Dear design office,

We rent out storage equipment and need a pallet radio shuttle: a battery cart that runs inside a deep racking lane, goes under a pallet, lifts it, carries it and sets it down. We would take 300 a year. Our units change hands often, are knocked about by forklifts, and are looked after on site by one fitter with hand tools.

It must carry 1,500 kg. Pallets are 1,200 mm across the lane and 800 to 1,200 mm deep. The short ones may stand up to 200 mm off the cart's middle, lengthwise. Pallets sag up to 25 mm in the middle.

The lanes are fixed. The rail webs are 962 mm apart. The running ledges begin 425 mm either side of the centre line, and pallets stand 215 mm above them. Lanes are up to 40 m long, with a flat stop plate at each end. The cart may be 1,500 mm long at most, to fit our transfer bays, and weigh 350 kg at most.

We want at least 1.3 m/s empty and 0.6 m/s loaded, a lift within 3 s, and ten hours on one battery. Our chargers are 48 V. One person must be able to change the battery.

A forklift moves the cart between lanes on forks 150 mm wide at 480 mm centres, and it must not slide off them. It must also roll on a flat workshop floor. A dead cart has to be pulled out with its pallet, using our hook, 50 by 15 mm in section.

People stay out of the lanes while it runs. Even so, it must be possible to stop it from either end, it must stop when it touches something, and it must stand within 0.8 m. The halls are dusty, and roofs drip.

We assume the usual shop for this trade: welding, machining and sheet work in house, with suppliers for castings, forgings, mouldings, extrusions, gears, electronics and coatings.

Regards,
Rental fleet engineering

# The design

**What the lane leaves**

The webs leave 962 mm. Guide rollers make the cart 956 wide, so it has 3 mm each side. The pallet stands at 215, but sags. With a parabolic sag of 25 between the webs, its underside is near 200 at 307 mm from the middle, where the lifting strips begin. I set the strips' tread at 193 lowered, which leaves about 7 mm there. A stroke of 45 brings it to 238, or 23 above the rails. The middle of the deck lies at 164, 29 below the tread, so that a sagging pallet doesn't rest on the lid.

**The off-centre pallet sets the loads**

The payload is 1,500 × 9.81 = 14.7 kN. The axles are 970 apart and the lift shafts 646. A pallet 200 off centre puts 0.5 + 200/970 = 71% on one axle and 0.5 + 200/646 = 81% on one lift shaft. With a quarter of the cart's 285 kg, the worst wheel carries 601 kg, or 5.9 kN. With its share of the deck, the worst lifting point carries 6.1 kN.

**Lifting on cranks**

Four hydraulic cylinders would fit: 6 kN on a 25 mm bore is 12 MPa. But uneven loads would need flow dividing to keep the deck level, and any leak would let a pallet sink. Two lift gearmotors, one per shaft, would each need 275 N m, against 344 for one that drives both, and would have to be kept in step electrically.

I choose two cross shafts with four cranks of 22.5 throw, tied by chain to one gearmotor. Half a turn gives the 45 mm stroke. At both ends the cranks stand at dead centre, where the load makes no torque.

With the deck, the load is 15.3 kN; × 22.5 mm gives 344 N m at mid-stroke. A 2.39 N m motor through 125:1 and 11 to 17 teeth gives 402 N m after losses. At 15.5 rpm the half turn takes 1.9 s, plus ramps. The busier 12B chain pulls 275 N m / 51.8 mm = 5.3 kN and breaks at 28.9. The two chains pull opposite ways, but an off-centre pallet leaves 4 kN between them, so the gearbox is bought with taper rollers at its output.

Track rollers on the crank pins run in slots of two 12 mm webs under the deck, in 450 HB wear steel. A roller of 35 that swings 22.5 to either side needs 80; the slots are 90 long. The shafts are 42CrMo4. Their weakest place is the 25 mm crank seat: 6.1 kN × 44 mm / 1,534 mm³ = 175 MPa in bending at its root, which therefore has a ground radius of 1 mm. The 15 mm crank pin bears more: 6.1 kN × 10.5 mm / 331 mm³ = 193 MPa. Fatigue at both roots, with notch and press fit, must still be calculated before release.

**One driven axle**

Stub axles would free the middle of the cart, but each would put its wheel's bending into a side plate. Through-axles keep that moment in the shaft. The wheel's load acts 80 mm outside the bearing, so 5.9 kN gives 472 N m, or 112 MPa in the 35 mm seat. The body is 55 mm, because deflection rules: the ends then tilt about 8 minutes of arc in their ball bearings, where a 45 mm shaft would tilt 15.

Rolling at 2% of 17.5 kN on a 70 mm radius takes 25 N m. The same type of motor, through a 10:1 gearbox and an 08B chain from 13 to 19 teeth, gives 33 N m and 205 rpm, which is 1.5 m/s. A loaded start at 0.3 m/s² takes 62 N m, within the 89 N m peak. That is under 0.9 kN at the tyres, so one axle has grip enough. The gearmotor slides in slots to tighten its chain.

**A welded tub and a loose deck**

A cast frame would need a large pattern and heavy walls. At 300 a year, laser-cut plate suits better: 8 mm sides in S355, a 6 mm floor, end walls and two channels. Welding distorts plate, so the eight bearing seats are faced, bored and tapped afterwards in one holding. Each outer ring may slide 0.6 mm, so a narrow weldment can't preload the bearings.

The deck is a steel frame of two 4 mm channels, the webs and four 8 mm ties. Panels, lid and tread strips are aluminium to save mass. Two pins in bronze bushes locate it at one end, with 0.4 mm of play. Two at the other end run free, so the frames needn't match exactly.

**Ends that get hit**

Both ends are alike. Rubber buffers stand on 5 mm corner brackets, and two welded stays behind each lead the blow into the side plate. The nose is a separate bent frame on M8 screws, so a fitter can change it. A rubber safety edge stands 8 mm ahead of the buffers. The tow eye's window is 60 by 20, open right through, and a 10 mm anchor leads the pull into the floor.

Underneath are two rubber pads, 180 wide at 480 centres, with a permanent magnet in each that holds the forks until current releases it.

**Power, sensing and cables**

A 48 V, 40 Ah pack holds 1.92 kWh: ten hours at an estimated mean of 190 W. It drops through the lid onto a floating socket. Lasers range the stop plates, and the encoder counts where yaw loses the echo. Stop buttons and safety edges go to a relay that removes drive torque and brake supply without software.

Power sits in the rear bay and signals in the front one. Looms run along the floor under the shafts, and nothing electric rides on the deck. A polycarbonate pane covers the sensor window, and the boards are to be varnished against drips, though the model doesn't say so yet.

**Building it and opening it**

Shafts go in from the right before the right-hand housings. Gearmotors, chains, cranks and wheels follow, then two electrical plates built on the bench, the noses and the deck. In service the deck is raised and each flat side guard, once unscrewed, is lowered a few millimetres to clear the deck's skirt and comes off sideways, which opens the chains and their tensioners. A crank whose chain is open can drop the deck on a hand, so four steel props, not in the model yet, are to come with each cart. With both guards off and before a chain is opened, they go between the guard posts and the lift webs, which stand 78 mm above the posts when the deck is up. Each prop has a hole that slides over the post's free end, and a flat head 40 wide that ends 77 above the post. So wide a head meets the web after 3 degrees of tilt, so the prop can't fall over.

**Check against the brief**

- Payload of 1,500 kg, centred: met by calculation for tyres and lift torque, at 446 kg a wheel against 640 and 344 N m against 402.
- Payload 200 mm off centre: not shown yet, for cranks or tyres. The tyre begins at 418 and the ledge at 425, so with 3 mm of drift only 40 of its 50 mm bear. A tyre rated at 650 kg would scale to 520, against 601. This one is therefore bought to a maker's rating of 800 kg at 3 km/h, just above the loaded speed, and 800 × 40/50 = 640. It is of NDI polyurethane and stays at 92 Shore A, as a harder one may cost grip. The 640 is 6% above 601 and assumes that the rating scales with width, so the maker must confirm 601 kg on 40 mm.
- Pallet depth: to be tested. The end caps lie 4 mm below the tread, so an end runner reaches them only after the pallet settles.
- Lane width, pallet height and sag: met, with 3 mm each side and about 7 mm under the pallet.
- Length: met, 1,340 mm, or 1,420 if the longer safety edge moves 40 forward at each end to pass the buffers. Mass: met by estimate, 285 kg.
- Speed: met by calculation, 1.5 m/s empty and 0.75 loaded. Lift within 3 s: met by calculation, about 2 s plus ramps.
- Ten hours: to be tested; there is no reserve. An ageing pack would fall short, so the buyer's moves an hour must be known and the pack sized to them. 48 V: met, if the chargers suit LiFePO4, which is still to be asked.
- Battery change by one person: met; the pack weighs 17 kg and has two grips.
- Forks: width and centres met; the magnets' hold is to be tested. Electromagnets would let go without current, so these are permanent magnets, which current releases while the driver lowers the forks. On a dead cart the forks' own weight has to pull them free, which is to be tested too. With 13 mm under the pads, forks can pick the cart up from a rack or blocks, but not from a flat floor.
- Flat floor: met, with 10.5 mm under the tow eye. The eye ends 2 mm below the safety edge's rail; 9 mm lower, it would clear only a truly flat floor.
- Recovery: hook size met. The pull, about 1.1 kN loaded with the brake shut and the drive's own friction, is to be tested.
- 40 m lanes: to be tested. The laser reaches 50 m on reflective tape, but yaw leaves a sure echo only near the ends. The buyer has yet to agree to tape on the stop plates.
- Stopping from either end: met, with a button on each nose. Stopping on touch: missed at the corners, as the safety edge spans only the middle 692 of 956 mm. How a longer one can reach across both corners, clear of the laser's eye and ahead of the buffers, which must still take the blow, has yet to be worked out. The model below doesn't have it, and that holds up its release. Stopping within 0.8 m: to be tested. Loaded, 668 N of brake and 350 N of rolling stop 1,785 kg from 0.75 m/s in 0.49 m. Empty, grip of 0.4 on the rear axle gives 0.57 m from 1.5 m/s. Relay delay comes on top, with room for 0.15 s empty. A wet rail grips less, so that speed may have to fall towards 1.3 m/s. The edge triggers a stop but can't absorb one, so people must stay out.
- Dust and drips: to be tested.
- Service with hand tools: met for noses, and for chains and guards once the deck is up. A dead lift motor would keep it down, so the motor's brake has a hand release, and a screw plug at its rear covers a hexagon for a 6 mm key. The fitter reaches both through the lid with the battery out, and 125 × 17/11 / 2 = 97 turns raise the deck. This is done only with the pallet off, as a load could spin the key back.
- Forklift knocks: not shown. The corners' load case is 1.9 kN, a loaded cart meeting the end stop at 0.1 m/s; a truck's blow needs its own sum.
- 300 a year: the processes suit it.

design.py (build123d, millimetres) builds the pieces and their assembly, and ends with product, the parts list, where each made piece names the folder of its shop programs. Its other words: bodies: what moves as one, the first standing still; joins: how the copies of a body hold; joints: a tree, each at 0 in the pose drawn; loops: pins that close a linkage; couples: gears, screws, belts and cables; rolls: how it runs on the floor; order: each copy with the way it comes from, and how far; show: about six seconds of the product at work; along: threaded on before the wire is fixed; carries: the load of its use; yearly: how many are made in a year; spec: the ratings, loads, sizes and flows of such a product; drives: what moves each axis; tools: tool points with their payload; unit: two parts of one bought reducer or screw; harnesses: wires and cables with their ends, holds and runs, cut to length. Part 1 of 4:

FILE: design.py
"""Two-way pallet radio shuttle for 1500 kg. x runs across the lane, y along it, z up from the plane that the wheels run on."""
import math
from collections import namedtuple
from functools import cache

from build123d import *


SIDES = (-1, 1)

# Wheels and shafts
WHEEL_D, WHEEL_W, WHEEL_X, TYRE_T, BAND_T = 140, 50, 418, 10, 5  # press-on tyres for 800 kg each
AXLE_Y, AXLE_Z = 485, 70  # the axles sit low enough for the tow eyes to clear a flat floor
LIFT_Y, LIFT_Z, THROW = 323, 85, 22.5
AXLE_D, LIFT_SHAFT_D = 55, 50  # stout, so that they hardly tilt in their ball bearings
SHOULDER_D, SEAT_D, CRANK_SEAT_D = 45, 35, 25
SLIP, TIGHT, CRANK_PRESS = 0.03, 0.01, 0.03  # off a shaft that slides in; on a bearing's k6 seat; on a crank's p6 seat
BEARING_D, BEARING_W, RING_D, BALL_D, BALL_PCD = 72, 17, 47, 11, 53.5  # ISO 15 bearing 6207
KEYS = {35: (10, 8, 5, 3.3), 25: (8, 7, 4, 3.3), 22: (6, 6, 3.5, 2.8), 19: (6, 6, 3.5, 2.8)}  # DIN 6885: width, height, depth in shaft and hub
KEY_L, CRANK_KEY_L = 28, 25
CLINCH_HOLE, STANDOFF_HOLE = {3: 4.2, 4: 5.4, 5: 6.4, 6: 8.7}, 7.1  # for clinch nuts by thread, and for M4 standoffs

# Chassis
SIDE_X, SIDE_T, SIDE_TOP, SIDE_STEP_Y = 360, 8, 148, 533
BELLY, FLOOR_T, FLOOR_Y = 19, 6, 618
FLOOR_Z, SIDE_OUT = BELLY + FLOOR_T, SIDE_X + SIDE_T
WALL_Y, WALL_T, WALL_TOP = 547, 8, 121
MEMBER_Y, MEMBER_H, MEMBER_W, MEMBER_T = 412, 50, 38, 5  # channel
PAD_X, PAD_W, PAD_L, PAD_T = 240, 180, 1040, 6
GUARD_X, GUARD_T, GUARD_TOP, GUARD_IN, ARCH_R = 469, 3, 178, 338, 77
BELLY_SCREWS, LIP_TOP, LIP_SCREWS = [(348, y) for y in (-360, -120, 120, 360)], 43, [(y, 33) for y in (-380, 380)]
HOUSE_X, HOUSE_Y, HOUSE_END, HOUSE_ROOF_Y, HOUSE_T, HOUSE_SCREWS = 413, 405, 545, 420, 2, [(348, -475), (348, -515)]
POST_D, POSTS = 14, [(y, LIFT_Z) for y in (-90, 90)]
TRUNK_X, TRUNK_Z, GROMMET_D, SMALL_GROMMET_D = 140, 45, 22, 10
COAX_LEAD, SENSOR_LEAD, SIDE_LEAD = (-60, TRUNK_Z), (45, TRUNK_Z), (-558, 70)  # cable holes
WALL_HOLES = [(TRUNK_X, TRUNK_Z), COAX_LEAD, SENSOR_LEAD]

# What sits on a shaft's end, from the inside outward
NECK_X, SHOULDER_X, SPROCKET_X, CRANK_X, HUB_X, AXLE_END = 294, 358, 386, 406, 414, 459
RING_X = SHOULDER_X + BEARING_W
HOUSING_D, HOUSING_L, SPIGOT_D, HOUSING_PCD, LIP_D = 110, 20, 80, 94, 64
SPOT_D, SPOT_DEPTH = HOUSING_D + 2, 1  # the housings sit on spot faces, cut with their bores in the welded chassis
END_FLOAT = 0.6  # each outer ring slides so far in its seat, so that a narrow weldment can't preload the bearings
HUB_L, HUB_BOSS_D, HUB_RECESS_D, WHEEL_CAP_D, WHEEL_CAP_T = 46, 56, 88, 56, 8
CRANK_T, CRANK_R, CRANK_TIP_R, CRANK_PIN_D = 33, 26, 13.5, 15
ROOT_R = 1  # at the roots of the bearing seats, crank seats and crank pins, which bend to and fro as they turn
CRANK_WELL_D, CRANK_WELL, CRANK_CAP_T = 29, 5.5, 5.2
ROLLER_D, ROLLER_W = 35, 19  # track roller NUTR15
PIN_SHIM = (17, 24, ROOT_R)  # DIN 988; it keeps the track roller off the root of its pin
ROLLER_X, WELL_X = CRANK_X + CRANK_T + ROOT_R, CRANK_X + CRANK_T - CRANK_WELL
LIFT_STEP_X, LIFT_END = CRANK_X - 0.5, WELL_X - 0.5
LIFT_KEY_X, TRAVEL_KEY_X, WHEEL_KEY_X, CRANK_KEY_X = 390, SPROCKET_X + KEY_L / 2, 437, LIFT_END - CRANK_KEY_L / 2

# Chains to ISO 606 and gearmotors
# A short pallet stands at one end of the deck, so one lift chain pulls harder than the other: the lift gearbox has taper rollers at its output.
Chain = namedtuple("Chain", "pitch roller inner link_h link_t pin width tooth_w tooth_rise seat_r")
CHAIN_08B = Chain(12.7, 8.51, 7.75, 11.8, 1.6, 4.45, 16.6, 7, 2.5, 4.38)
CHAIN_12B = Chain(19.05, 12.07, 11.68, 16.1, 1.8, 5.72, 22.4, 11, 3.5, 6.16)
SEAT_ANGLE, PINION_L = 65, 25
LIFT_PINION, LIFT_SPROCKET, LIFT_LINKS = 11, 17, 48
TRAVEL_PINION, TRAVEL_SPROCKET, TRAVEL_LINKS = 13, 19, 56
LIFT_TEETH_X = (SPROCKET_X, SPROCKET_X + PINION_L)
LIFT_CHAIN_X, TRAVEL_CHAIN_X = [x + CHAIN_12B.tooth_w / 2 for x in LIFT_TEETH_X], SPROCKET_X + CHAIN_08B.tooth_w / 2
TRAVEL_Y, TRAVEL_Z, TRAVEL_SLOT = 232.5, 94, (-6, 2)  # the gearmotor slides in slots to tighten its chain
PILOT_PLAY, PILOT_POCKET, TRAVEL_WINDOW = 0.3, 4.5, 42  # its pilot slides in a blind pocket, which leaves the washers a whole seat
TRAVEL_SPAN = math.hypot(AXLE_Y - TRAVEL_Y, AXLE_Z - TRAVEL_Z)
TRAVEL_TILT = math.degrees(math.atan2(AXLE_Z - TRAVEL_Z, AXLE_Y - TRAVEL_Y))
LIFT_BOX = dict(d=115, length=150, pilot=80, pcd=100, screw=10, shaft=25, collar=12, seat=49.5, tap=10, tap_depth=22, ratio=125)
TRAVEL_BOX = dict(d=90, length=105, pilot=68, pcd=80, screw=6, shaft=22, collar=8, seat=36, tap=8, tap_depth=19, ratio=10)
MOTOR_W, MOTOR_PILOT, MOTOR_PCD, MOTOR_SHAFT, MOTOR_FLANGE, MOTOR_L = 80, 70, 90, 19, 8, 175
SHOE_AT, SHOE_L, SHOE_H, SHOE_T, SHOE_R, SHOE_SCREWS = 195, 64, 14, 10, 150, (-16, 16)
TENSIONER_T, TENSIONER_REACH, TENSIONER_SCREWS, TAKE_UP, LET_OFF = 3, 58, [(-18, 45), (18, 45)], 35, 3
WASHER_D, WASHER_T = 30, 4

# Deck
DECK_X, DECK_Y, SHOULDER_Z, DISH_Z, SKIRT_Z = 475, 485, 189, 164, 130
DISH_X, FLAT_X = 303, 125
BEAM_T, BEAM_LEG_Z, PANEL_T = 4, 148, 3
BEAM_UNDER, LEDGE_Z = SHOULDER_Z - BEAM_T, DISH_Z - 2 * PANEL_T
TIE_T, MID_TIES, MID_TIE_Z, END_TIE_Z, AXLE_ROOM_Z, TIE_ARM_Z, TIE_SLOT_X = 8, (-330, 412), 116, 96, 102, 151, 313
WEB_T, WEB_Z, SLOT_L, LOBE_L, KEEPER_T, KEEPER_PITCH = 12, 125, 90, 126, 8, 108
WEB_X = ROLLER_X + (ROLLER_W - WEB_T) / 2
TRACK_Z = LIFT_Z - THROW + ROLLER_D / 2
LOBE_Z = TRACK_Z - ROLLER_D - 0.6
LEDGE_FROM, LEDGE_TO, PANEL_SCREWS = -45, 55, [(s * x, -13) for s in SIDES for x in (224, 288)]
LID_FRONT, LID_REAR, LID_FLANGE, LID_TOE, SEAM = -310, 385, 22, 17, 1.5
LOCK, LOCK_D, HAND_HOLE, HAND_HOLE_SIZE = (-185, -286), 28, (-225, -138), (112, 60)
PULL_T, PULL_DEPTH, PULL_UNDERCUT, PULL_FLANGE = 1.5, 18, 20, 14  # finger room under the hand hole's edges
NOTCH_W, NOTCH_FROM, NOTCH_TO, NOTCH_R = 44, 472, 516, 3
CAP_Y, CAP_L, CAP_T, CAP_DRAFT, CAP_CORNER, CAP_EDGE, CAP_BLEND = 486.5, 60, 3.1, 3, 15, 6, 120
CAP_H, CAP_HOLE, CAP_SCREW_Z, CAP_SCREWS = SHOULDER_Z - SKIRT_Z, 8.5, 140, (-381, -127, 127, 381)
CAP_SEAT_D, CAP_SEAT, CAP_PLAY = 14.5, 0.4, 0.1
BRACKET_X, BRACKET_IN = 400, 469
# The outer runners of a pallet 1200 deep stand on the end caps; a rib and the horn of a lift web carry each shoulder
RIB_X, BEARER_Y, BEARER_Z, BEARER_R = 316, 536, SHOULDER_Z - CAP_T - CAP_PLAY, 2
APRON_X, APRON_Y, APRON_Z, APRON_T = 357, 536, 70, 1.5  # it shuts the gap under the raised end cap against fingers
STRIP_X, STRIP_W, STRIP_L, STRIP_T, STRIP_HOLE, STRIP_SINK = 387, 160, 966, 3, 7.2, 11.2
STRIP_SCREWS = [(43, y) for y in (-367, -170, 170, 367)]
CELL, BAR_PITCH, BAR_LENGTHS, BAR_W, BAR_H = 52, 10.5, (40, 16), 3.8, 1  # five-bar tread, embossed instead of rolled

# Deck guides: two short bushes at the near end locate the deck; the far pins run free in their blocks and only keep it on
GUIDE_X, GUIDE_D, GUIDE_SEAT, GUIDE_PLAY, GUIDE_LEAD_IN, PRESS = 329, 20, 25, 0.4, 2.5, 0.04
BUSH_L, BUSH_FLANGE_D, BUSH_FLANGE_T = 14, 30, 2
BLOCK_W, BLOCK_H, BLOCK_FRONT, BLOCK_PITCH, BLOCK_R = 54, 32, 17, 36, 6
BLOCK_BACK = (DECK_Y - TIE_T - MEMBER_Y) / 2
GUIDE_Y = MEMBER_Y + BLOCK_BACK
GUIDE_TOP = END_TIE_Z + BLOCK_H + 2 * THROW + 2

# Nose: its pieces measure y from the end frame's face
NOSE_Y, FRAME_X, FRAME_T, FRAME_TOP, FRAME_BOTTOM, SLOPE = 622, 398, 3, 126, 22, 25
NOSE_L = NOSE_Y - WALL_Y
FALL = math.tan(math.radians(SLOPE))
BROW_Z = FRAME_TOP - NOSE_L * FALL
CHEEK_T, CHEEK_L, CHEEK_BOTTOM, CHEEK_SCREWS = 8, 56, 30, [(17, 42), (45, 42)]
SHIM_T, SHIM_PLAY = 1.5, 0.2  # nominal: picked from 0.5 to 2.5 once the coated chassis and end frame are measured
CHEEK_X = SIDE_X - SHIM_PLAY - SHIM_T
FRAME_CORNER, RATING_PLATE, RATING_PLATE_SIZE = 8, (-306, 39), (76, 20)
SCANNER_HOLES, SCANNER_LEAD = [(x, 40) for x in (100, 170, 240)], (-100, 38)  # for an optional scanner; its lead's hole is plugged
FASCIA_L, FASCIA_W, FASCIA_T, FASCIA_Y, WINDOW_W = 678, 62, 2, 38, 42
FASCIA_SCREWS = [(x, s * 22.5) for x in (-329.5, 14, 157, 329.5) for s in SIDES]
LAMP_WINDOW, KEY_WINDOW, TRAY_EAR, TRAY_W, TRAY_H, TRAY_T = (-300, -18), (216, 297), 9, 46, 14, 1.5
LAMPS, RESET, STOP, SOUNDER, KEY_SWITCH = [(-271, -6), (-241, -6)], (-211, -6), (-121, -2), (237, -4), (268, -3)
AERIAL, GAUGE, GAUGE_CUT, GAP_SENSOR = (-166, -6), (-73, -2), (52, 20), (-31, 0)
EDGE_SENSOR, LASER, PEEP, PANE_SCREWS = (55.5, 0), (87, -13.5), (129, -14), [(73, 1), (99, 1)]  # the end board's pilot lamp shows through the peephole
PANE_X, PANE_T, DAM_W, DAM_H = (43, 138), 2, 15, 13  # they keep drips off the end board
SENSOR_DROP, SENSOR_PLATE_Z, SENSOR_PLATE_SCREWS = 27, 62, [(76, 71), (98, 71)]
LASER_RISE, LASER_BACK = 10, 21  # the beam meets a stored pallet from 1.5 to 0.6 m ahead, and its load from 6 m
SENSOR_W, SENSOR_L, SENSOR_H, SENSOR_PITCH, PANEL_HOLE, CONTROL_DEPTH = 15, 40, 23, 28, 16.2, 22
RAIL_L, RAIL_H, RAIL_D, RAIL_T, RAIL_MOUTH, EDGE_Z, EDGE_H, EDGE_REACH = 692, 30, 12, 2, 16, 67, 26, 48
RAIL_SCREWS, EDGE_LEAD_X = (-320, -160, 0, 160, 320), 235
EYE_W, EYE_T, EYE_BOTTOM, EYE_TOP, EYE_WINDOW, EYE_RIM, EYE_SCREWS = 150, 4, 10.5, 50, (60, 19, 39), 8, [(-59, 34), (59, 34)]  # close under the edge rail
ANCHOR_W, ANCHOR_T = 140, 10  # it leads a tow into the floor plate
HOOK_ROOM = 36  # open behind the eye's window; it also drains the nose
CORNER_T, CORNER_OUT, CORNER_TOP, CORNER_BOTTOM, CORNER_SCREW_X = 5, 465, 124, 46, 381
CORNER_FACE_Z, CORNER_SLOPE_V, CORNER_HOLE = (56, 74), (-22, 22), (436, 54)
BUFFER, BUFFER_D, BUFFER_L, TRACK_EYE, TRACK_EYE_D = (435, 74), 50, 35, (-404, 70), 10
RANGER, RANGER_SIZE, RANGER_HOLES = (TRACK_EYE[0], 26), (28, 38, 24), [(0, -4), (0, 12)]  # the rail end sensor, behind its eye
STAY_T, STAY_TIP, STAY_ROOT, STAY_LEVELS = 6, 440, (30, 66), (52, 88)  # they lead a buffer's blow into the side plate
SIDE_ROLLER, SIDE_ROLLER_D, SIDE_ROLLER_H, ROLLER_SPACER_L = (453, 34), 50, 28, 7
SMALL_BORE, SMALL_D, SMALL_W, SMALL_RING = 10, 26, 8, 15.1  # ISO 15 bearing 6000

# Electrics
BATTERY, BATTERY_SIZE, BATTERY_TRAY_T, BATTERY_TRAY_H = (-165, -70), (250, 390, 112), 2, 38
FLARE, FLARE_ANGLE = 9, 30  # the lead-in on all four walls of the tray
TRAY_SCREWS = [(a * 60, b * 160) for a in SIDES for b in SIDES]
SOCKET, SOCKET_H, SOCKET_PITCH = (-165, 157), 60, 88
PLATE_X, PLATE_Y, PLATE_T = (26, 342), (66, 296), 6
PLATE_Z = FLOOR_Z + PLATE_T
PLATE_SCREWS = [(35, 75), (98, 75), (333, 180), (333, 287), (35, 180)]
DRIVES, DRIVE_SIZE, DRIVE_HOLES = [(100, 250, 0), (270, 113, 180)], (130, 86, 36), [(a * 60, b * 30) for a in SIDES for b in SIDES]
CONVERTER, CONVERTER_SIZE, CONVERTER_HOLES = (265, 245), (120, 76, 32), [(-55, 0), (55, 0)]
FUSES, FUSES_SIZE, FUSES_HOLES = (110, 175), (130, 40, 32), [(-60, 0), (60, 0)]
CONTACTORS, CONTACTOR_H, CONTACTOR_HOLES, STUD_X = [(68, 98), (128, 98)], 46, [(0, -25), (0, 25)], 9
LINK_BAR_T, LUG_T = 2, 1
CHOPPER, CHOPPER_SIZE, CHOPPER_HOLES = (268, 182), (110, 42, 30), [(-50, 0), (50, 0)]
PRECHARGE, PRECHARGE_SIZE, PRECHARGE_HOLES = (107, 54), (50, 18, 16), [(-20, 0), (20, 0)]
DIN_RAIL, DIN_L, DIN_HOLES, MODULE_H = (232, -120), 216, [(-100, 0), (0, 0), (100, 0)], 66
PLC_X, RELAY_X, RADIO_X = 190, 270, 311
TILT, TILT_HOLES = (312, -240), [(0, -22), (0, 22)]
MAIN_BOARD, MAIN_BOARD_SIZE, MAIN_BOARD_HOLES = (150, -240), (220, 100), [(x, s * 44) for x in (-104, -40, 40, 104) for s in SIDES]
END_BOARD, END_BOARD_SIZE, END_BOARD_HOLES = (TRUNK_X, -595), (130, 36), [(a * 44, b * 13) for a in SIDES for b in SIDES]
BOARD_T, SPACER_H = 1.6, 10
MAGNET_D, MAGNET_Y, MAGNET_HOLES = 65, -338, [(a * 28, b * 28) for a in SIDES for b in SIDES]
SWITCH_Y, BRACKET_T, SWITCH_GAP, SWITCH_L, SWITCH_HOLES = 48, 2, 34, 45, [(0, -34), (0, 34)]
PALLET_SENSOR_Y, PALLET_SENSOR_Z, STAND_Y, STAND_W, STAND_TIE_Z, PALLET_SCREWS = 504, 124, -16, 44, -44, [(-13, -27), (13, -27)]
BRIDGE, BRIDGE_H, BRIDGE_W, BRIDGE_HOLES = (-4, 260), 95, 70, [(14, -20), (14, 20)]
SADDLE, SADDLE_BORE, SADDLE_HOLES = (TRUNK_X, -AXLE_Y), 11, [(-15, 0), (15, 0)]  # it keeps the trunk off the axle
NOSE_TIES = dict(member=(TRUNK_X, -455, 90), wall=(0, -480, 25), **{f"nose{n}": (150 * n - 435, -560, 0) for n in (1, 2, 3)})  # x, y, angle
CHASSIS_TIES = {
    ("Floor plate-1", FLOOR_Z): dict(front=(TRUNK_X, -350, 90), rear=(-TRUNK_X, 355, 90), magnet1=(-110, -LIFT_Y, 0), magnet2=(35, -LIFT_Y, 0), battery=(-75, SOCKET[1], 0), pilots=(-75, 185, 0),
                                     loom2=(92, -53, 90), aisle5=(-75, 283, 135), **{f"aisle{n}": (-18, 125 * n - 295, 90) for n in (1, 2, 3, 4)}),
    ("Control plate-1", PLATE_Z): dict(loom1=(78, -125, 90), coax1=(275, -275, 55), coax2=(230, -178, 0), coax3=(135, -178, 0), coax4=(42, -140, 135)),
    ("Drive plate-1", PLATE_Z): dict(bay1=(176, 82, 90), bay2=(190, 175, 90), coils=(135, 142, 0), edge=(50, 142, 0)),
    ("Cross member-1", FLOOR_Z + MEMBER_H): dict(switch=(55, MEMBER_W / 2 - MEMBER_Y, 45)),
    ("Cable bridge-1", FLOOR_Z + BRIDGE_H): {f"Travel {name}": (BRIDGE[0] - 20, BRIDGE[1] + 22 * n, 0) for n, name in enumerate(("encoder", "brake", "motor"), -1)},
    ("Lift motor-1", LIFT_Z + MOTOR_W / 2): {"Lift encoder": (155, 14, 0)},
    ("Lift gearbox-1", LIFT_Z + MOTOR_W / 2): {"Lift brake": (223, 20, 60)},
}

SLOPE_PLANE = Plane((0, FASCIA_Y, BROW_Z + FASCIA_Y * FALL)).rotated((SLOPE, 0, 0))
LASER_SEAT = Pos(SLOPE_PLANE.from_local_coords((*LASER, FASCIA_T / 2))) * Rot(-LASER_RISE, 0, 0) * Pos(0, LASER_BACK + SENSOR_H / 2, -SENSOR_W / 2)
EDGE_SENSOR_SEAT = SLOPE_PLANE.location * Pos(*EDGE_SENSOR, -SENSOR_DROP)
CAP_PLANE = Plane((0, -CAP_L + (CAP_SCREW_Z - SKIRT_Z) * math.tan(math.radians(CAP_DRAFT)), CAP_SCREW_Z - SKIRT_Z)).rotated((90 - CAP_DRAFT, 0, 0))


# ---------------------------------------------------------------- sketches and features
def polar(r, angle):
    return r * math.cos(math.radians(angle)), r * math.sin(math.radians(angle))


def around(centre, spots):
    return [(centre[0] + x, centre[1] + y) for x, y in spots]


def bolt_circle(d):
    return [polar(d / 2, a) for a in (45, 135, 225, 315)]


def both_ways(points):
    """A half outline and its mirror image."""
    return [*points, *[(-p[0], *p[1:]) for p in reversed(points)]]


def outline(points, plane=Plane.XY):
    """A sketch through (x, y) or (x, y, corner radius)."""
    corners = [p[:2] for p in points]
    if sum(a[0] * b[1] - b[0] * a[1] for a, b in zip(corners, corners[1:] + corners[:1])) < 0:
        corners.reverse()
    with BuildSketch(plane) as sketch:
        Polygon(*corners, align=None)
        for radius in {p[2] for p in points if len(p) > 2}:
            fillet([v for v in sketch.vertices() if any(p[2:] == (radius,) and math.dist(p[:2], (v.X, v.Y)) < 1e-4 for p in points)], radius)
    return sketch.sketch


def oblong(x0, x1, y0, y1, radius=0, plane=Plane.XY):
    return outline([(x, y, radius) if radius else (x, y) for x, y in ((x0, y0), (x1, y0), (x1, y1), (x0, y1))], plane)


def disc(d, plane=Plane.XY, spots=((0, 0),)):
    with BuildSketch(plane) as sketch:
        with Locations(*spots):
            Circle(d / 2)
    return sketch.sketch


def slots(spots, length, width, angle=0):
    with BuildSketch() as sketch:
        with Locations(*spots):
            SlotCenterToCenter(length, width, rotation=angle)
    return sketch.sketch


def hexagon(flats, z=0):
    with BuildSketch(Plane.XY.offset(z)) as sketch:
        RegularPolygon(flats / 2, 6, major_radius=False)
    return sketch.sketch


def level(z):
    return Plane.XY.offset(z)


def folded(points, t, plane):
    """The section of bent sheet: the metal lies left of the line, and the inside radius is one thickness."""
    line = [Vector(*p) for p in points]
    ways = [(b - a).normalized() for a, b in zip(line, line[1:])]
    near, far = [], []
    for p, a, b in zip(line, ways[:1] + ways, ways + ways[-1:]):
        q, turn = p + Vector(-a.Y - b.Y, a.X + b.X) * (t / (1 + a.dot(b))), a.cross(b).Z
        radii = ((), ()) if abs(turn) < 1e-6 else ((2 * t,), (t,)) if turn > 0 else ((t,), (2 * t,))
        near.append((p.X, p.Y, *radii[0]))
        far.append((q.X, q.Y, *radii[1]))
    return outline(near + far[::-1], plane)


def chamfered(profile):
    """(radius, z) corners from a turned profile of (diameter, z) or (diameter, z, chamfer)."""
    corners, out = [Vector(p[0] / 2, p[1]) for p in profile], []
    for k, (p, v) in enumerate(zip(profile, corners)):
        cut = [v + (corners[(k + s) % len(corners)] - v).normalized() * p[2] for s in SIDES] if len(p) > 2 else [v]
        out += [(c.X, c.Y) for c in cut]
    return out


def half(profile):
    return outline(chamfered(profile), Plane.XZ)


def sleeve(bore, d, length, edge=0.4, z=0):
    return [(bore, z, edge), (d, z, edge), (d, z + length, edge), (bore, z + length, edge)]


def holes(spots, d, plane=Plane.XY, depth=None):
    with Locations(*[plane.location * Pos(x, y) for x, y in spots]):
        Hole(d / 2, depth)


def circles_at(part, z):
    """The round edges at a height, the smallest first."""
    return part.edges().filter_by(GeomType.CIRCLE).filter_by_position(Axis.Z, z - 0.01, z + 0.01).sort_by(SortBy.RADIUS)


def hub_keyway(bore):
    w, _, _, deep = KEYS[bore]
    return oblong(0, bore / 2 + deep, -w / 2, w / 2)


def shaft_keyway(d, middle, length):
    """The floor of a keyway on the +x side of a shaft along z."""
    w, _, deep, _ = KEYS[d]
    with BuildSketch(Plane((d / 2 - deep, 0, middle), x_dir=(0, 0, 1), z_dir=(1, 0, 0))) as sketch:
        SlotOverall(length, w)
    return sketch.sketch


def turned(profile):
    with BuildPart() as part:
        revolve(half(profile), Axis.Z)
    return part.part


# ---------------------------------------------------------------- chain drives
def pitch_radius(chain, teeth):
    return chain.pitch / 2 / math.sin(math.pi / teeth)


def tooth_gap(chain, teeth, inset=0):
    """A gap on the +x side: flank, start, floor and end of the roller seat, flank. The root is at ISO 606's low limit, as the teeth grow in hardening."""
    centre = pitch_radius(chain, teeth)
    x, y = polar(chain.seat_r - inset, 180 - SEAT_ANGLE)
    dx, dy = polar(chain.roller + 0.5, 90 - SEAT_ANGLE)
    return [(centre + x + dx, y + dy), (centre + x, y), (centre - chain.seat_r + inset, 0), (centre + x, -y), (centre + x + dx, -y - dy)]


def toothed_rim(chain, teeth, hub, z):
    """The part of a turned profile that steps out from the hub to the teeth."""
    tip = round(2 * (pitch_radius(chain, teeth) + chain.tooth_rise))
    return [(hub, z), (tip, z, 1.2), (tip, z + chain.tooth_w, 1.2)]


def plain_blank(chain, teeth, bore, hub, length):
    return [(bore, 0, 0.5), (hub, 0, 0.5), *toothed_rim(chain, teeth, hub, length - chain.tooth_w), (bore, length, 0.5)]


# The lift sprockets bear on their bearings' inner rings; the rear one is dished over its crank.
LIFT_HUB_D, LIFT_HUB_L, DISH_D, DISH_BORE, DISH_WEB = 60, CRANK_X - RING_X, 83, 75, 8
FRONT_TEETH, REAR_TEETH = [x - RING_X for x in LIFT_TEETH_X]
LIFT_HUB = [(SEAT_D, 0, 0.5), (RING_D - 1, 0), (RING_D - 1, 1), (LIFT_HUB_D, 1, 0.5)]
LIFT_BLANK = [*LIFT_HUB, *toothed_rim(CHAIN_12B, LIFT_SPROCKET, LIFT_HUB_D, FRONT_TEETH), (LIFT_HUB_D, FRONT_TEETH + CHAIN_12B.tooth_w),
              (LIFT_HUB_D, LIFT_HUB_L, 0.5), (SEAT_D, LIFT_HUB_L, 0.5)]
DISHED_BLANK = [*LIFT_HUB, (LIFT_HUB_D, LIFT_HUB_L - DISH_WEB), (DISH_D, LIFT_HUB_L - DISH_WEB, 1), *toothed_rim(CHAIN_12B, LIFT_SPROCKET, DISH_D, REAR_TEETH),
                (DISH_BORE, REAR_TEETH + CHAIN_12B.tooth_w, 0.5), (DISH_BORE, LIFT_HUB_L), (SEAT_D, LIFT_HUB_L, 0.5)]
Sprocket = namedtuple("Sprocket", "chain teeth blank first_gap keys", defaults=(-90, 1))  # first_gap: degrees from the keyway
SPROCKETS = {
    "Lift pinion": Sprocket(CHAIN_12B, LIFT_PINION, plain_blank(CHAIN_12B, LIFT_PINION, LIFT_BOX["shaft"], 45, PINION_L)),
    "Lift sprocket": Sprocket(CHAIN_12B, LIFT_SPROCKET, LIFT_BLANK, 90, 2),
    "Dished sprocket": Sprocket(CHAIN_12B, LIFT_SPROCKET, DISHED_BLANK, 90, 2),
    "Travel pinion": Sprocket(CHAIN_08B, TRAVEL_PINION, plain_blank(CHAIN_08B, TRAVEL_PINION, TRAVEL_BOX["shaft"], 37, PINION_L)),
    "Travel sprocket": Sprocket(CHAIN_08B, TRAVEL_SPROCKET, plain_blank(CHAIN_08B, TRAVEL_SPROCKET, SEAT_D, HUB_BOSS_D, HUB_X - SPROCKET_X)),
}


def sprocket(chain, teeth, blank, first_gap, keys):
    a, b, c, d, e = tooth_gap(chain, teeth)
    length = max(p[1] for p in blank)
    with BuildSketch() as gap:
        with BuildLine():
            ThreePointArc(b, c, d)
            Polyline(d, e, a, b)
        make_face()
    with BuildPart() as part:
        revolve(half(blank), Axis.Z)
        with BuildSketch():
            with PolarLocations(0, teeth, start_angle=first_gap):
                add(gap.sketch)
            with PolarLocations(0, keys):
                add(hub_keyway(blank[0][0]))
        extrude(amount=length, both=True, mode=Mode.SUBTRACT)
    return part.part


def make_lift_pinion():
    return sprocket(*SPROCKETS["Lift pinion"])


def make_lift_sprocket():
    return sprocket(*SPROCKETS["Lift sprocket"])


def make_dished_sprocket():
    return sprocket(*SPROCKETS["Dished sprocket"])


def make_travel_pinion():
    return sprocket(*SPROCKETS["Travel pinion"])


def make_travel_sprocket():
    return sprocket(*SPROCKETS["Travel sprocket"])


def strand_lean(chain, small, large, span):
    return math.degrees(math.asin((pitch_radius(chain, large) - pitch_radius(chain, small)) / span))


def roller_chain(chain, small, large, span, phase=0, crest=None):  # one solid, with the rollers spread evenly along each strand
    """Round a pinion at the origin and a sprocket at x = span. phase: 0 with a roller at each far end, 0.5 with a link; crest: the top of a shoe under one strand."""
    def wrap(teeth, first, last):
        angles = [(k + phase) * 360 / teeth for k in range(-teeth, teeth)]
        return [Vector(*polar(pitch_radius(chain, teeth), a)) for a in angles if first - 180 / teeth <= a <= last + 180 / teeth]
    lean, bite, pins = strand_lean(chain, small, large, span), 5 if crest else 0, []
    seated = [*[p + Vector(span, 0) for p in wrap(large, -90 - lean - bite, 90 + lean)], *[-p for p in wrap(small, lean - 90, 90 - lean + bite)]]
    if crest:
        start, centre, radius = seated[-1], Vector(*crest) - Vector(0, SHOE_R), SHOE_R + chain.roller / 2
        rise = centre + Vector(*polar(radius, 90 - lean)) - start
        riding = [start + rise.normalized() * (chain.pitch * (rise.length // chain.pitch + k)) for k in (0, 1)]
        seated += [centre + (p - centre).normalized() * radius for p in riding]
    for a, b in zip(seated, seated[1:] + seated[:1]):
        links = round((b - a).length / chain.pitch)
        pins += [a + (b - a) * (k / links) for k in range(links)]
    if crest:
        pins = [centre + (p - centre) * max(1, radius / (p - centre).length) for p in pins]
    plates = [Location((a + b) / 2, math.degrees(math.atan2((b - a).Y, (b - a).X))) for a, b in zip(pins, pins[1:] + pins[:1])]
    with BuildPart() as part:
        extrude(disc(chain.pin, level(-chain.width / 2), pins), chain.width)
        extrude(disc(chain.roller, level(-chain.inner / 2), pins), chain.inner)
        for outer in (0, 1):
            z = chain.inner / 2 + outer * (chain.link_t + 0.1)
            with BuildSketch(level(z), level(-z - chain.link_t)):
                with Locations(*plates[outer::2]):
                    SlotCenterToCenter(chain.pitch, chain.link_h - outer)
            extrude(amount=chain.link_t)
    return part.part


def shoe_crest():
    """From the pinion: the crest of the shoe that takes up a lift chain's spare length."""
    chain, lean = CHAIN_12B, strand_lean(CHAIN_12B, LIFT_PINION, LIFT_SPROCKET, LIFT_Y)
    spare = chain.pitch * (LIFT_LINKS - (LIFT_PINION + LIFT_SPROCKET) / 2) - LIFT_Y * (2 + math.radians(lean) ** 2)
    way, inward = Vector(*polar(1, -lean)), Vector(*polar(1, 90 - lean))
    apex = way * SHOE_AT + inward * (math.sqrt(2 * spare * SHOE_AT * (LIFT_Y - SHOE_AT) / LIFT_Y) - pitch_radius(chain, LIFT_PINION))
    centre = apex - inward * math.sqrt((SHOE_R + chain.roller / 2) ** 2 - (chain.pitch / 2) ** 2)
    return centre.X, centre.Y + SHOE_R


SHOE_CREST = shoe_crest()
SHOE_THREAD = 8
PINION_SPACER_L = TRAVEL_BOX["seat"] + 0.5 - PINION_L
PINION_SPACER = sleeve(TRAVEL_BOX["shaft"], 34, PINION_SPACER_L)


def lift_chain(phase):
    return roller_chain(CHAIN_12B, LIFT_PINION, LIFT_SPROCKET, LIFT_Y, phase, SHOE_CREST)


def make_travel_chain():
    return roller_chain(CHAIN_08B, TRAVEL_PINION, TRAVEL_SPROCKET, TRAVEL_SPAN)


def make_tensioner():
    """An angle that slides on the side plate, with a place for the shoe under either chain."""
    t, top = TENSIONER_T, TENSIONER_SCREWS[0][1] + LET_OFF + 10
    with BuildPart() as part:
        extrude(folded([(-SHOE_H - t, TENSIONER_REACH), (-SHOE_H - t, 0), (top, 0)], t, Plane.YZ), SHOE_L / 2, both=True)
        extrude(slots(around((0, (LET_OFF - TAKE_UP) / 2), TENSIONER_SCREWS), TAKE_UP + LET_OFF, 6.6, 90), t, mode=Mode.SUBTRACT)
        holes([(u, x - SIDE_OUT) for u in SHOE_SCREWS for x in LIFT_CHAIN_X], 4.5, Plane.XZ)
    return part.part


def shoe_outline():
    x, drop = SHOE_L / 2, SHOE_R - math.sqrt(SHOE_R ** 2 - (SHOE_L / 2) ** 2)
    with BuildSketch() as sketch:
        with BuildLine():
            Polyline((-x, -drop), (-x, -SHOE_H), (x, -SHOE_H), (x, -drop))
            ThreePointArc((x, -drop), (0, 0), (-x, -drop))
        make_face()
    return sketch.sketch


def make_chain_shoe():
    """It stands between the link plates, and the rollers run on it."""
    with BuildPart() as part:
        extrude(shoe_outline(), SHOE_T / 2, both=True)
        tapped(4, SHOE_THREAD, Plane.XZ.offset(SHOE_H), [(u, 0) for u in SHOE_SCREWS])
    return part.part


def make_pinion_spacer():
    with BuildPart() as part:
        revolve(half(PINION_SPACER), Axis.Z)
        extrude(hub_keyway(TRAVEL_BOX["shaft"]), PINION_SPACER_L, mode=Mode.SUBTRACT)
    return part.part


# ---------------------------------------------------------------- chassis
SHAFTS = [(-AXLE_Y, AXLE_Z), (AXLE_Y, AXLE_Z), (-LIFT_Y, LIFT_Z), (LIFT_Y, LIFT_Z)]
HOUSING_SCREWS = [p for shaft in SHAFTS for p in around(shaft, bolt_circle(HOUSING_PCD))]


def under_slope(y, gap=0):
    """The height of the end frame's underside, y behind its face."""
    return BROW_Z + y * FALL - (FRAME_T + gap) / math.cos(math.radians(SLOPE))


def travel_slots(width, spots=((0, 0),)):
    return slots(around((TRAVEL_Y + sum(TRAVEL_SLOT) / 2, TRAVEL_Z), spots), TRAVEL_SLOT[1] - TRAVEL_SLOT[0], width)


def side_plate_blank(side):
    with BuildPart() as part:
        extrude(outline(both_ways([(FLOOR_Y, BELLY), (FLOOR_Y, under_slope(NOSE_Y - FLOOR_Y, 1), 5), (WALL_Y, under_slope(NOSE_L, 1)),
                                   (SIDE_STEP_Y, under_slope(NOSE_L, 1), 4), (SIDE_STEP_Y, SIDE_TOP, 5)])), SIDE_T)
        holes(SHAFTS, SPIGOT_D)
        holes(POSTS, 6.6)
        if side > 0:
            holes([(0, LIFT_Z)], LIFT_BOX["pilot"])
            holes(around((0, LIFT_Z), bolt_circle(LIFT_BOX["pcd"])), 11)
            holes([(s * y, LIFT_Z + s * z) for s in SIDES for y, z in around(SHOE_CREST, TENSIONER_SCREWS)], 6)
        else:
            extrude(travel_slots(TRAVEL_WINDOW), SIDE_T, mode=Mode.SUBTRACT)
            extrude(travel_slots(6.6, bolt_circle(TRAVEL_BOX["pcd"])), SIDE_T, mode=Mode.SUBTRACT)
        holes([(s * (NOSE_Y - y), z) for s in SIDES for y, z in CHEEK_SCREWS], 9)
        holes([(-side * SIDE_LEAD[0], SIDE_LEAD[1])], SMALL_GROMMET_D)
    return part.part


def side_plate(side):
    with BuildPart() as part:
        add(side_plate_blank(side))
        holes(SHAFTS, SPOT_D, level(SIDE_T if side > 0 else 0), SPOT_DEPTH)
        holes(HOUSING_SCREWS, 6)
        if side < 0:
            extrude(Pos(0, 0, SIDE_T) * travel_slots(TRAVEL_BOX["pilot"] + PILOT_PLAY), -PILOT_POCKET, mode=Mode.SUBTRACT)
    return part.part


def make_left_side_plate():
    return side_plate(-1)


def make_right_side_plate():
    return side_plate(1)


MAGNETS = [(s * PAD_X, MAGNET_Y) for s in SIDES]
SOCKET_HOLES = [(s * SOCKET_PITCH / 2, 0) for s in SIDES]


def make_floor_plate():
    with BuildPart() as part:
        extrude(oblong(-SIDE_X, SIDE_X, -FLOOR_Y, FLOOR_Y), FLOOR_T)
        for s in SIDES:
            extrude(oblong(-EYE_WINDOW[0] / 2, EYE_WINDOW[0] / 2, s * (NOSE_Y - HOOK_ROOM), s * (NOSE_Y + 6), 6), FLOOR_T, mode=Mode.SUBTRACT)
        holes([(x, s * (y - PALLET_SENSOR_Y)) for s in SIDES for x, y in PALLET_SCREWS], 5)
        holes(MAGNETS, MAGNET_D + 1)
        holes([p for m in MAGNETS for p in around(m, MAGNET_HOLES)] + [(x, s * y) for s in SIDES for x, y in PLATE_SCREWS], 5)
        holes(around(BATTERY, TRAY_SCREWS) + around(SOCKET, SOCKET_HOLES) + around((0, -LIFT_Y), SWITCH_HOLES) + around(BRIDGE, BRIDGE_HOLES), 5)
        holes([(s * x, s * y) for s in SIDES for x, y in around(SADDLE, SADDLE_HOLES)], 5)
        holes([(s * x, y) for s in SIDES for x, y in BELLY_SCREWS] + [(x, s * y) for s in SIDES for x, y in both_ways(HOUSE_SCREWS)], 5)
        holes([(s * x, s * y) for s in SIDES for x, y in around(END_BOARD, END_BOARD_HOLES)], 3)
    return part.part


def make_end_wall():
    with BuildPart() as part:
        extrude(oblong(-SIDE_X, SIDE_X, FLOOR_Z, WALL_TOP), WALL_T)
        holes(WALL_HOLES, GROMMET_D)
        holes(SENSOR_PLATE_SCREWS, 5)
    return part.part


BLOCK_SCREWS = [s * GUIDE_X + k * BLOCK_PITCH / 2 for s in SIDES for k in SIDES]


def make_cross_member():
    middle = FLOOR_Z + MEMBER_H / 2
    with BuildPart() as part:
        extrude(oblong(-MEMBER_H / 2, MEMBER_H / 2, 0, MEMBER_W, plane=Plane.YZ), SIDE_X, both=True)
        extrude(oblong(MEMBER_T - MEMBER_H / 2, MEMBER_H / 2 - MEMBER_T, MEMBER_T, MEMBER_W, plane=Plane.YZ), SIDE_X, both=True, mode=Mode.SUBTRACT)
        holes([(x, middle - FLOOR_Z - BLOCK_H / 2) for x in BLOCK_SCREWS], 9)
        holes([(TRUNK_X, middle - TRUNK_Z)], GROMMET_D)
    return part.part


def make_fork_pad():
    with BuildPart() as part:
        extrude(oblong(-PAD_W / 2, PAD_W / 2, -PAD_L / 2, PAD_L / 2, 30), PAD_T)
        holes([(0, MAGNET_Y)], MAGNET_D + 5)
    return part.part


def make_belly_plate():
    low, t = BELLY - GUARD_T, GUARD_T
    with BuildPart() as part:
        extrude(folded([(GUARD_IN - GUARD_X, low), (-t, low), (-t, LIP_TOP)], t, Plane.XZ), AXLE_Y - ARCH_R, both=True)
        holes(around((-GUARD_X, 0), BELLY_SCREWS), 5.5)
        holes(LIP_SCREWS, CLINCH_HOLE[6], Plane.YZ)
    return part.part


def make_side_guard():
    """With the deck raised it comes off from the side, to oil and tighten the chains."""
    with BuildPart() as part:
        extrude(outline(both_ways([(AXLE_Y - ARCH_R, BELLY, 3), (AXLE_Y - ARCH_R, AXLE_Z), (AXLE_Y, AXLE_Z), (AXLE_Y, GUARD_TOP, 3)])), GUARD_T)
        holes([(s * AXLE_Y, AXLE_Z) for s in SIDES], 2 * ARCH_R)
        holes(POSTS + LIP_SCREWS, 6.6)
    return part.part


def wheel_house(side):
    """It shuts the chains and cranks off from the wheel's well, and its roof covers the travel sprocket when the deck is up."""
    t, foot, web = HOUSE_T, BELLY + 2 * HOUSE_T, AXLE_Y - ARCH_R + 1
    housing, roof = SHOULDER_X + HOUSING_L + 2, SKIRT_Z - 2
    with BuildPart() as part:
        extrude(folded([(SIDE_OUT + 1, -HOUSE_END), (HOUSE_X, -HOUSE_END), (HOUSE_X, -HOUSE_Y), (GUARD_X - 2 * GUARD_T - 1, -HOUSE_Y)], t, level(foot)), GUARD_TOP - foot)
        extrude(folded([(GUARD_IN, BELLY - t), (HOUSE_X, BELLY - t), (HOUSE_X, foot)], t, Plane.XZ.offset(web)), HOUSE_END - 3 * t - web)
        for x0, x1, y0, y1, z in [(housing, HOUSE_X + 2 * t, HOUSE_Y - 2 * t, MID_TIES[1] + TIE_T, TIE_ARM_Z - 4),  # room for the deck's ties, web and cap
                                  (housing, GUARD_X, DECK_Y - TIE_T - 4, DECK_Y + 4, TIE_ARM_Z - 4),
                                  (WEB_X - 4, GUARD_X, HOUSE_Y - t, HOUSE_Y, TRACK_Z + 32),
                                  (SIDE_OUT, HOUSE_X + 2 * t, SIDE_STEP_Y, HOUSE_END, roof - 3 * t)]:
            extrude(oblong(x0, x1, -y1, -y0, plane=level(z)), GUARD_TOP, mode=Mode.SUBTRACT)
        extrude(folded([(-HOUSE_ROOF_Y, roof), (-HOUSE_END, roof), (-HOUSE_END, roof - 4 * t)], t, Plane.YZ.offset(SIDE_OUT + 1)), HOUSE_X - 3 * t - SIDE_OUT - 1)
        extrude(oblong(SIDE_OUT - 2, housing, -AXLE_Y - 24, 24 - AXLE_Y, 2), roof, mode=Mode.SUBTRACT)  # and for the bearing housing
        holes([(-AXLE_Y, AXLE_Z)], HUB_BOSS_D + 12, Plane.YZ.offset(HOUSE_X))
        holes(HOUSE_SCREWS, 5.5, level(BELLY), t)
        if side < 0:
            mirror(about=Plane.YZ, mode=Mode.REPLACE)
    return part.part


def make_left_wheel_house():
    return wheel_house(-1)


def make_right_wheel_house():
    return wheel_house(1)


POST_L, POST_THREAD = GUARD_X - GUARD_T - SIDE_OUT, 12
POST = [(0, 0), (POST_D, 0, 0.5), (POST_D, POST_L, 0.5), (0, POST_L)]


def tapped(d, depth, plane, spots=((0, 0),)):
    """Blind tapped holes, drilled three pitches deeper."""
    pitch = COARSE[d]
    holes(spots, d, plane, depth)
    holes(spots, round(d - pitch + 0.01, 1), plane, depth + 3 * pitch)


COARSE = {3: 0.5, 4: 0.7, 5: 0.8, 6: 1, 8: 1.25, 10: 1.5}  # ISO 261


def make_guard_post():
    with BuildPart() as part:
        revolve(half(POST), Axis.Z)
        for z in (0, POST_L):
            tapped(6, POST_THREAD, level(z))
    return part.part


# ---------------------------------------------------------------- shafts, wheels and cranks
SPIGOT_L, SPIGOT_PLAY, HOUSING_SINK, HOUSING_SEAT = SIDE_OUT - SPOT_DEPTH - SHOULDER_X, 0.1, 6, BEARING_D + 0.02  # the seat is H7
HOUSING = [(HOUSING_SEAT, 0, 0.8), (SPIGOT_D - SPIGOT_PLAY, 0, 0.8), (SPIGOT_D - SPIGOT_PLAY, SPIGOT_L), (HOUSING_D, SPIGOT_L, 0.5), (HOUSING_D, HOUSING_L, 0.5),
           (LIP_D, HOUSING_L, 0.5), (LIP_D, BEARING_W + END_FLOAT), (HOUSING_SEAT, BEARING_W + END_FLOAT)]


def make_bearing_housing():
    with BuildPart() as part:
        revolve(half(HOUSING), Axis.Z)
        holes(bolt_circle(HOUSING_PCD), 6.6)
        holes(bolt_circle(HOUSING_PCD), 11, level(HOUSING_L), HOUSING_SINK)
    return part.part


def shaft_profile(body, neck, end):
    seat = [(body, neck), (SHOULDER_D, neck + (body - SHOULDER_D) / 2), (SHOULDER_D, SHOULDER_X, 0.5), (SEAT_D + TIGHT, SHOULDER_X), (SEAT_D + TIGHT, RING_X - 0.5),
            (SEAT_D - SLIP, RING_X), *end]
    return [(p[0], -p[1], *p[2:]) for p in reversed(seat)] + seat


AXLE = shaft_profile(AXLE_D, NECK_X, [(SEAT_D - SLIP, AXLE_END, 1), (0, AXLE_END)])
LIFT_SHAFT = shaft_profile(LIFT_SHAFT_D, SHOULDER_X - 5, [(SEAT_D - SLIP, LIFT_STEP_X, 0.8), (CRANK_SEAT_D + CRANK_PRESS, LIFT_STEP_X), (CRANK_SEAT_D + CRANK_PRESS, LIFT_END, 0.5), (0, LIFT_END)])
AXLE_KEYWAYS = [(SEAT_D, z, KEY_L) for z in (-WHEEL_KEY_X, -TRAVEL_KEY_X, WHEEL_KEY_X)]
LIFT_KEYWAYS = [(SEAT_D, LIFT_KEY_X, KEY_L), *[(CRANK_SEAT_D, s * (CRANK_KEY_X + 3), CRANK_KEY_L + 6) for s in SIDES]]
AXLE_THREAD, LIFT_THREAD, FLAG_THREAD, FLAG_SEAT_D, FLAG_SINK = 20, 18, 14, 14, 1.5


def make_axle():
    with BuildPart() as part:
        revolve(half(AXLE), Axis.Z)
        fillet([circles_at(part, s * SHOULDER_X)[0] for s in SIDES], ROOT_R)
        for keyway in AXLE_KEYWAYS:
            extrude(shaft_keyway(*keyway), 6, mode=Mode.SUBTRACT)
        for s in SIDES:
            tapped(10, AXLE_THREAD, level(s * AXLE_END))
    return part.part


def make_lift_shaft():
    with BuildPart() as part:
        revolve(half(LIFT_SHAFT), Axis.Z)
        fillet([circles_at(part, s * x)[0] for s in SIDES for x in (SHOULDER_X, LIFT_STEP_X)], ROOT_R)
        for keyway in LIFT_KEYWAYS:
            extrude(shaft_keyway(*keyway), 6, mode=Mode.SUBTRACT)
        extrude(shaft_keyway(*LIFT_KEYWAYS[0]).rotate(Axis.Z, 180), 6, mode=Mode.SUBTRACT)
        for s in SIDES:
            tapped(8, LIFT_THREAD, level(s * LIFT_END))
        flag = Plane.XZ.offset(LIFT_SHAFT_D / 2 - FLAG_SINK)
        extrude(disc(FLAG_SEAT_D, flag), 2, mode=Mode.SUBTRACT)
        tapped(8, FLAG_THREAD, flag)
    return part.part


SPACER_BORE, SPACER_WAIST, SPACER_COLLAR = SEAT_D + 0.1, 39, 3  # the travel chain runs over and under a crank spacer's waist
LONG_SPACER, SHORT_SPACER = [sleeve(SPACER_BORE, SHOULDER_D, x - RING_X) for x in (HUB_X, SPROCKET_X)]
CRANK_SPACER = [*sleeve(SPACER_BORE, SHOULDER_D, SPACER_COLLAR)[:3], (SPACER_WAIST, SPACER_COLLAR), *sleeve(SPACER_BORE, SPACER_WAIST, CRANK_X - RING_X)[2:]]


def make_crank_spacer():
    return turned(CRANK_SPACER)


def make_long_spacer():
    return turned(LONG_SPACER)


def make_short_spacer():
    return turned(SHORT_SPACER)


def make_end_washer():
    with BuildPart() as part:
        extrude(disc(WASHER_D), WASHER_T)
        holes([(0, 0)], 9)
    return part.part


BAND_D, RIM_FROM, RIM_TO, BAND_PRESS = WHEEL_D - 2 * TYRE_T, WHEEL_X - HUB_X, WHEEL_X + WHEEL_W - HUB_X, 0.2
RIM_D = BAND_D - 2 * BAND_T
WHEEL_HUB = [(SEAT_D, 0, 0.8), (HUB_BOSS_D, 0, 0.8), (HUB_BOSS_D, RIM_FROM - 2), (RIM_D + 6, RIM_FROM - 2, 0.4), (RIM_D + 6, RIM_FROM), (RIM_D + BAND_PRESS, RIM_FROM),
             (RIM_D + BAND_PRESS, RIM_TO, 1), (HUB_RECESS_D + 8, RIM_TO), (HUB_RECESS_D, HUB_L), (SEAT_D, HUB_L, 0.5)]
WHEEL_CAP = [(10.5, 0), (WHEEL_CAP_D, 0, 0.4), (WHEEL_CAP_D, WHEEL_CAP_T, 2), (22.4, WHEEL_CAP_T), (10.5, WHEEL_CAP_T - 5.95)]
TYRE = [(BAND_D, 0), (WHEEL_D - 0.5, 0, 1.5), (WHEEL_D, WHEEL_W / 2), (WHEEL_D - 0.5, WHEEL_W, 1.5), (BAND_D, WHEEL_W)]


def make_wheel_hub():
    with BuildPart() as part:
        revolve(half(WHEEL_HUB), Axis.Z)
        extrude(hub_keyway(SEAT_D), HUB_L, mode=Mode.SUBTRACT)
    return part.part


def make_tyre():
    return turned(TYRE)


def make_wheel_cap():
    return turned(WHEEL_CAP)


CRANK_PIN_L, CRANK_THREAD, PIN_SLIP = ROOT_R + ROLLER_W - 0.3, 12, 0.02
CRANK_CAP = [(8.5, 0), (CRANK_WELL_D - 0.3, 0), (CRANK_WELL_D - 0.3, CRANK_CAP_T, 0.4), (17.9, CRANK_CAP_T), (8.5, CRANK_CAP_T - 4.7)]


def crank_outline():
    angle = 90 + math.degrees(math.asin((CRANK_R - CRANK_TIP_R) / THROW))
    (x, y), (u, v) = polar(CRANK_R, angle), polar(CRANK_TIP_R, angle)
    with BuildSketch() as sketch:
        with BuildLine():
            ThreePointArc((x, -y), (CRANK_R, 0), (x, y))
            Line((x, y), (u - THROW, v))
            ThreePointArc((u - THROW, v), (-THROW - CRANK_TIP_R, 0), (u - THROW, -v))
            Line((u - THROW, -v), (x, -y))
        make_face()
    return sketch.sketch

def make_crank():
    with BuildPart() as part:
        extrude(crank_outline(), CRANK_T)
        extrude(disc(CRANK_PIN_D - PIN_SLIP, level(CRANK_T), [(-THROW, 0)]), CRANK_PIN_L)
        fillet(circles_at(part, CRANK_T)[0], ROOT_R)
        chamfer(part.edges().sort_by(Axis.Z)[-1], 0.5)
        holes([(0, 0)], CRANK_SEAT_D)
        chamfer(part.faces().sort_by(Axis.Z)[0].inner_wires()[0].edges(), 0.5)
        extrude(hub_keyway(CRANK_SEAT_D), CRANK_T, mode=Mode.SUBTRACT)
        tapped(6, CRANK_THREAD, level(CRANK_T + CRANK_PIN_L), [(-THROW, 0)])
        holes([(0, 0)], CRANK_WELL_D, level(CRANK_T), CRANK_WELL)
    return part.part


def make_crank_cap():
    """Its screw draws crank, sprocket or spacer and inner ring against the shaft's shoulder; the track roller covers it."""
    return turned(CRANK_CAP)


# ---------------------------------------------------------------- deck guides
BLOCK_THREAD, GUIDE_L, GUIDE_THREAD = 17, GUIDE_TOP - FLOOR_Z, 15
GUIDE_PIN = [(0, 0), (GUIDE_SEAT + PRESS, 0, 1), (GUIDE_SEAT + PRESS, BLOCK_H, 0.5), (GUIDE_D - GUIDE_PLAY, BLOCK_H), (GUIDE_D - GUIDE_PLAY, GUIDE_L, GUIDE_LEAD_IN), (0, GUIDE_L)]
GUIDE_BUSH = [(GUIDE_D, -BUSH_FLANGE_T, 1), (BUSH_FLANGE_D, -BUSH_FLANGE_T, 0.4), (BUSH_FLANGE_D, 0), (GUIDE_SEAT + PRESS, 0), (GUIDE_SEAT + PRESS, BUSH_L, 0.6), (GUIDE_D, BUSH_L, 0.6)]


def block_outline():
    return outline(both_ways([(BLOCK_W / 2, -BLOCK_BACK), (BLOCK_W / 2, BLOCK_FRONT, BLOCK_R)]))


def make_guide_block():
    with BuildPart() as part:
        extrude(block_outline(), BLOCK_H)
        holes([(0, 0)], GUIDE_SEAT)
        chamfer([e for e in part.edges().filter_by(GeomType.CIRCLE) if e.radius > BLOCK_R + 1], 0.5)
        tapped(8, BLOCK_THREAD, Plane.XZ.offset(BLOCK_BACK), [(s * BLOCK_PITCH / 2, BLOCK_H / 2) for s in SIDES])
    return part.part


def make_guide_pin():
    with BuildPart() as part:
        revolve(half(GUIDE_PIN), Axis.Z)
        tapped(8, GUIDE_THREAD, level(GUIDE_L))
    return part.part


def make_guide_bush():
    return turned(GUIDE_BUSH)


# ---------------------------------------------------------------- deck
def lift_beam(side):
    inner, outer = DISH_X - STRIP_X, DECK_X - STRIP_X
    with BuildPart() as part:
        extrude(folded([(outer, SKIRT_Z - SHOULDER_Z), (outer, 0), (inner, 0), (inner, BEAM_LEG_Z - SHOULDER_Z)], BEAM_T, Plane.XZ), DECK_Y, both=True)
        for y in (*MID_TIES, TIE_T / 2 - DECK_Y, DECK_Y - TIE_T / 2):
            extrude(oblong(inner, TIE_SLOT_X - STRIP_X, y - TIE_T / 2 - 0.2, y + TIE_T / 2 + 0.2), -CAP_H, mode=Mode.SUBTRACT)
        holes(STRIP_SCREWS, CLINCH_HOLE[5])
        holes([(GUIDE_X - STRIP_X, s * GUIDE_Y) for s in SIDES], WASHER_D + 2)  # the way in for the guide pins' washers, under the strip
        if side < 0:
            mirror(about=Plane.YZ, mode=Mode.REPLACE)
    return part.part


def make_left_lift_beam():
    return lift_beam(-1)


def make_right_lift_beam():
    return lift_beam(1)


SLOT_R, KEEPER_THREAD = 7, 14
TOOLING_HOLES = [(a * LIFT_Y + b * 40, TRACK_Z + 30) for a in SIDES for b in SIDES]


def web_outline(stock=0):
    """Two lobes, each with the slot for a track roller, and a horn under each end cap."""
    lobe, slot, track = LOBE_L / 2, SLOT_L / 2 - stock, TRACK_Z - stock
    edge = [(-lobe - 50, WEB_Z, 20), (-lobe, TRACK_Z, 20), (-lobe, LOBE_Z), (-slot, LOBE_Z), (-slot, track, SLOT_R), (slot, track, SLOT_R), (slot, LOBE_Z), (lobe, LOBE_Z),
            (lobe, TRACK_Z + 25, 20), (lobe + 55, TIE_ARM_Z, 20)]
    horn = [(BEARER_Y, TIE_ARM_Z), (BEARER_Y, BEARER_Z, BEARER_R), (CAP_Y + 3, BEARER_Z), (CAP_Y, BEAM_UNDER)]
    return outline(both_ways([*[(LIFT_Y + p[0], *p[1:]) for p in edge], *horn]))
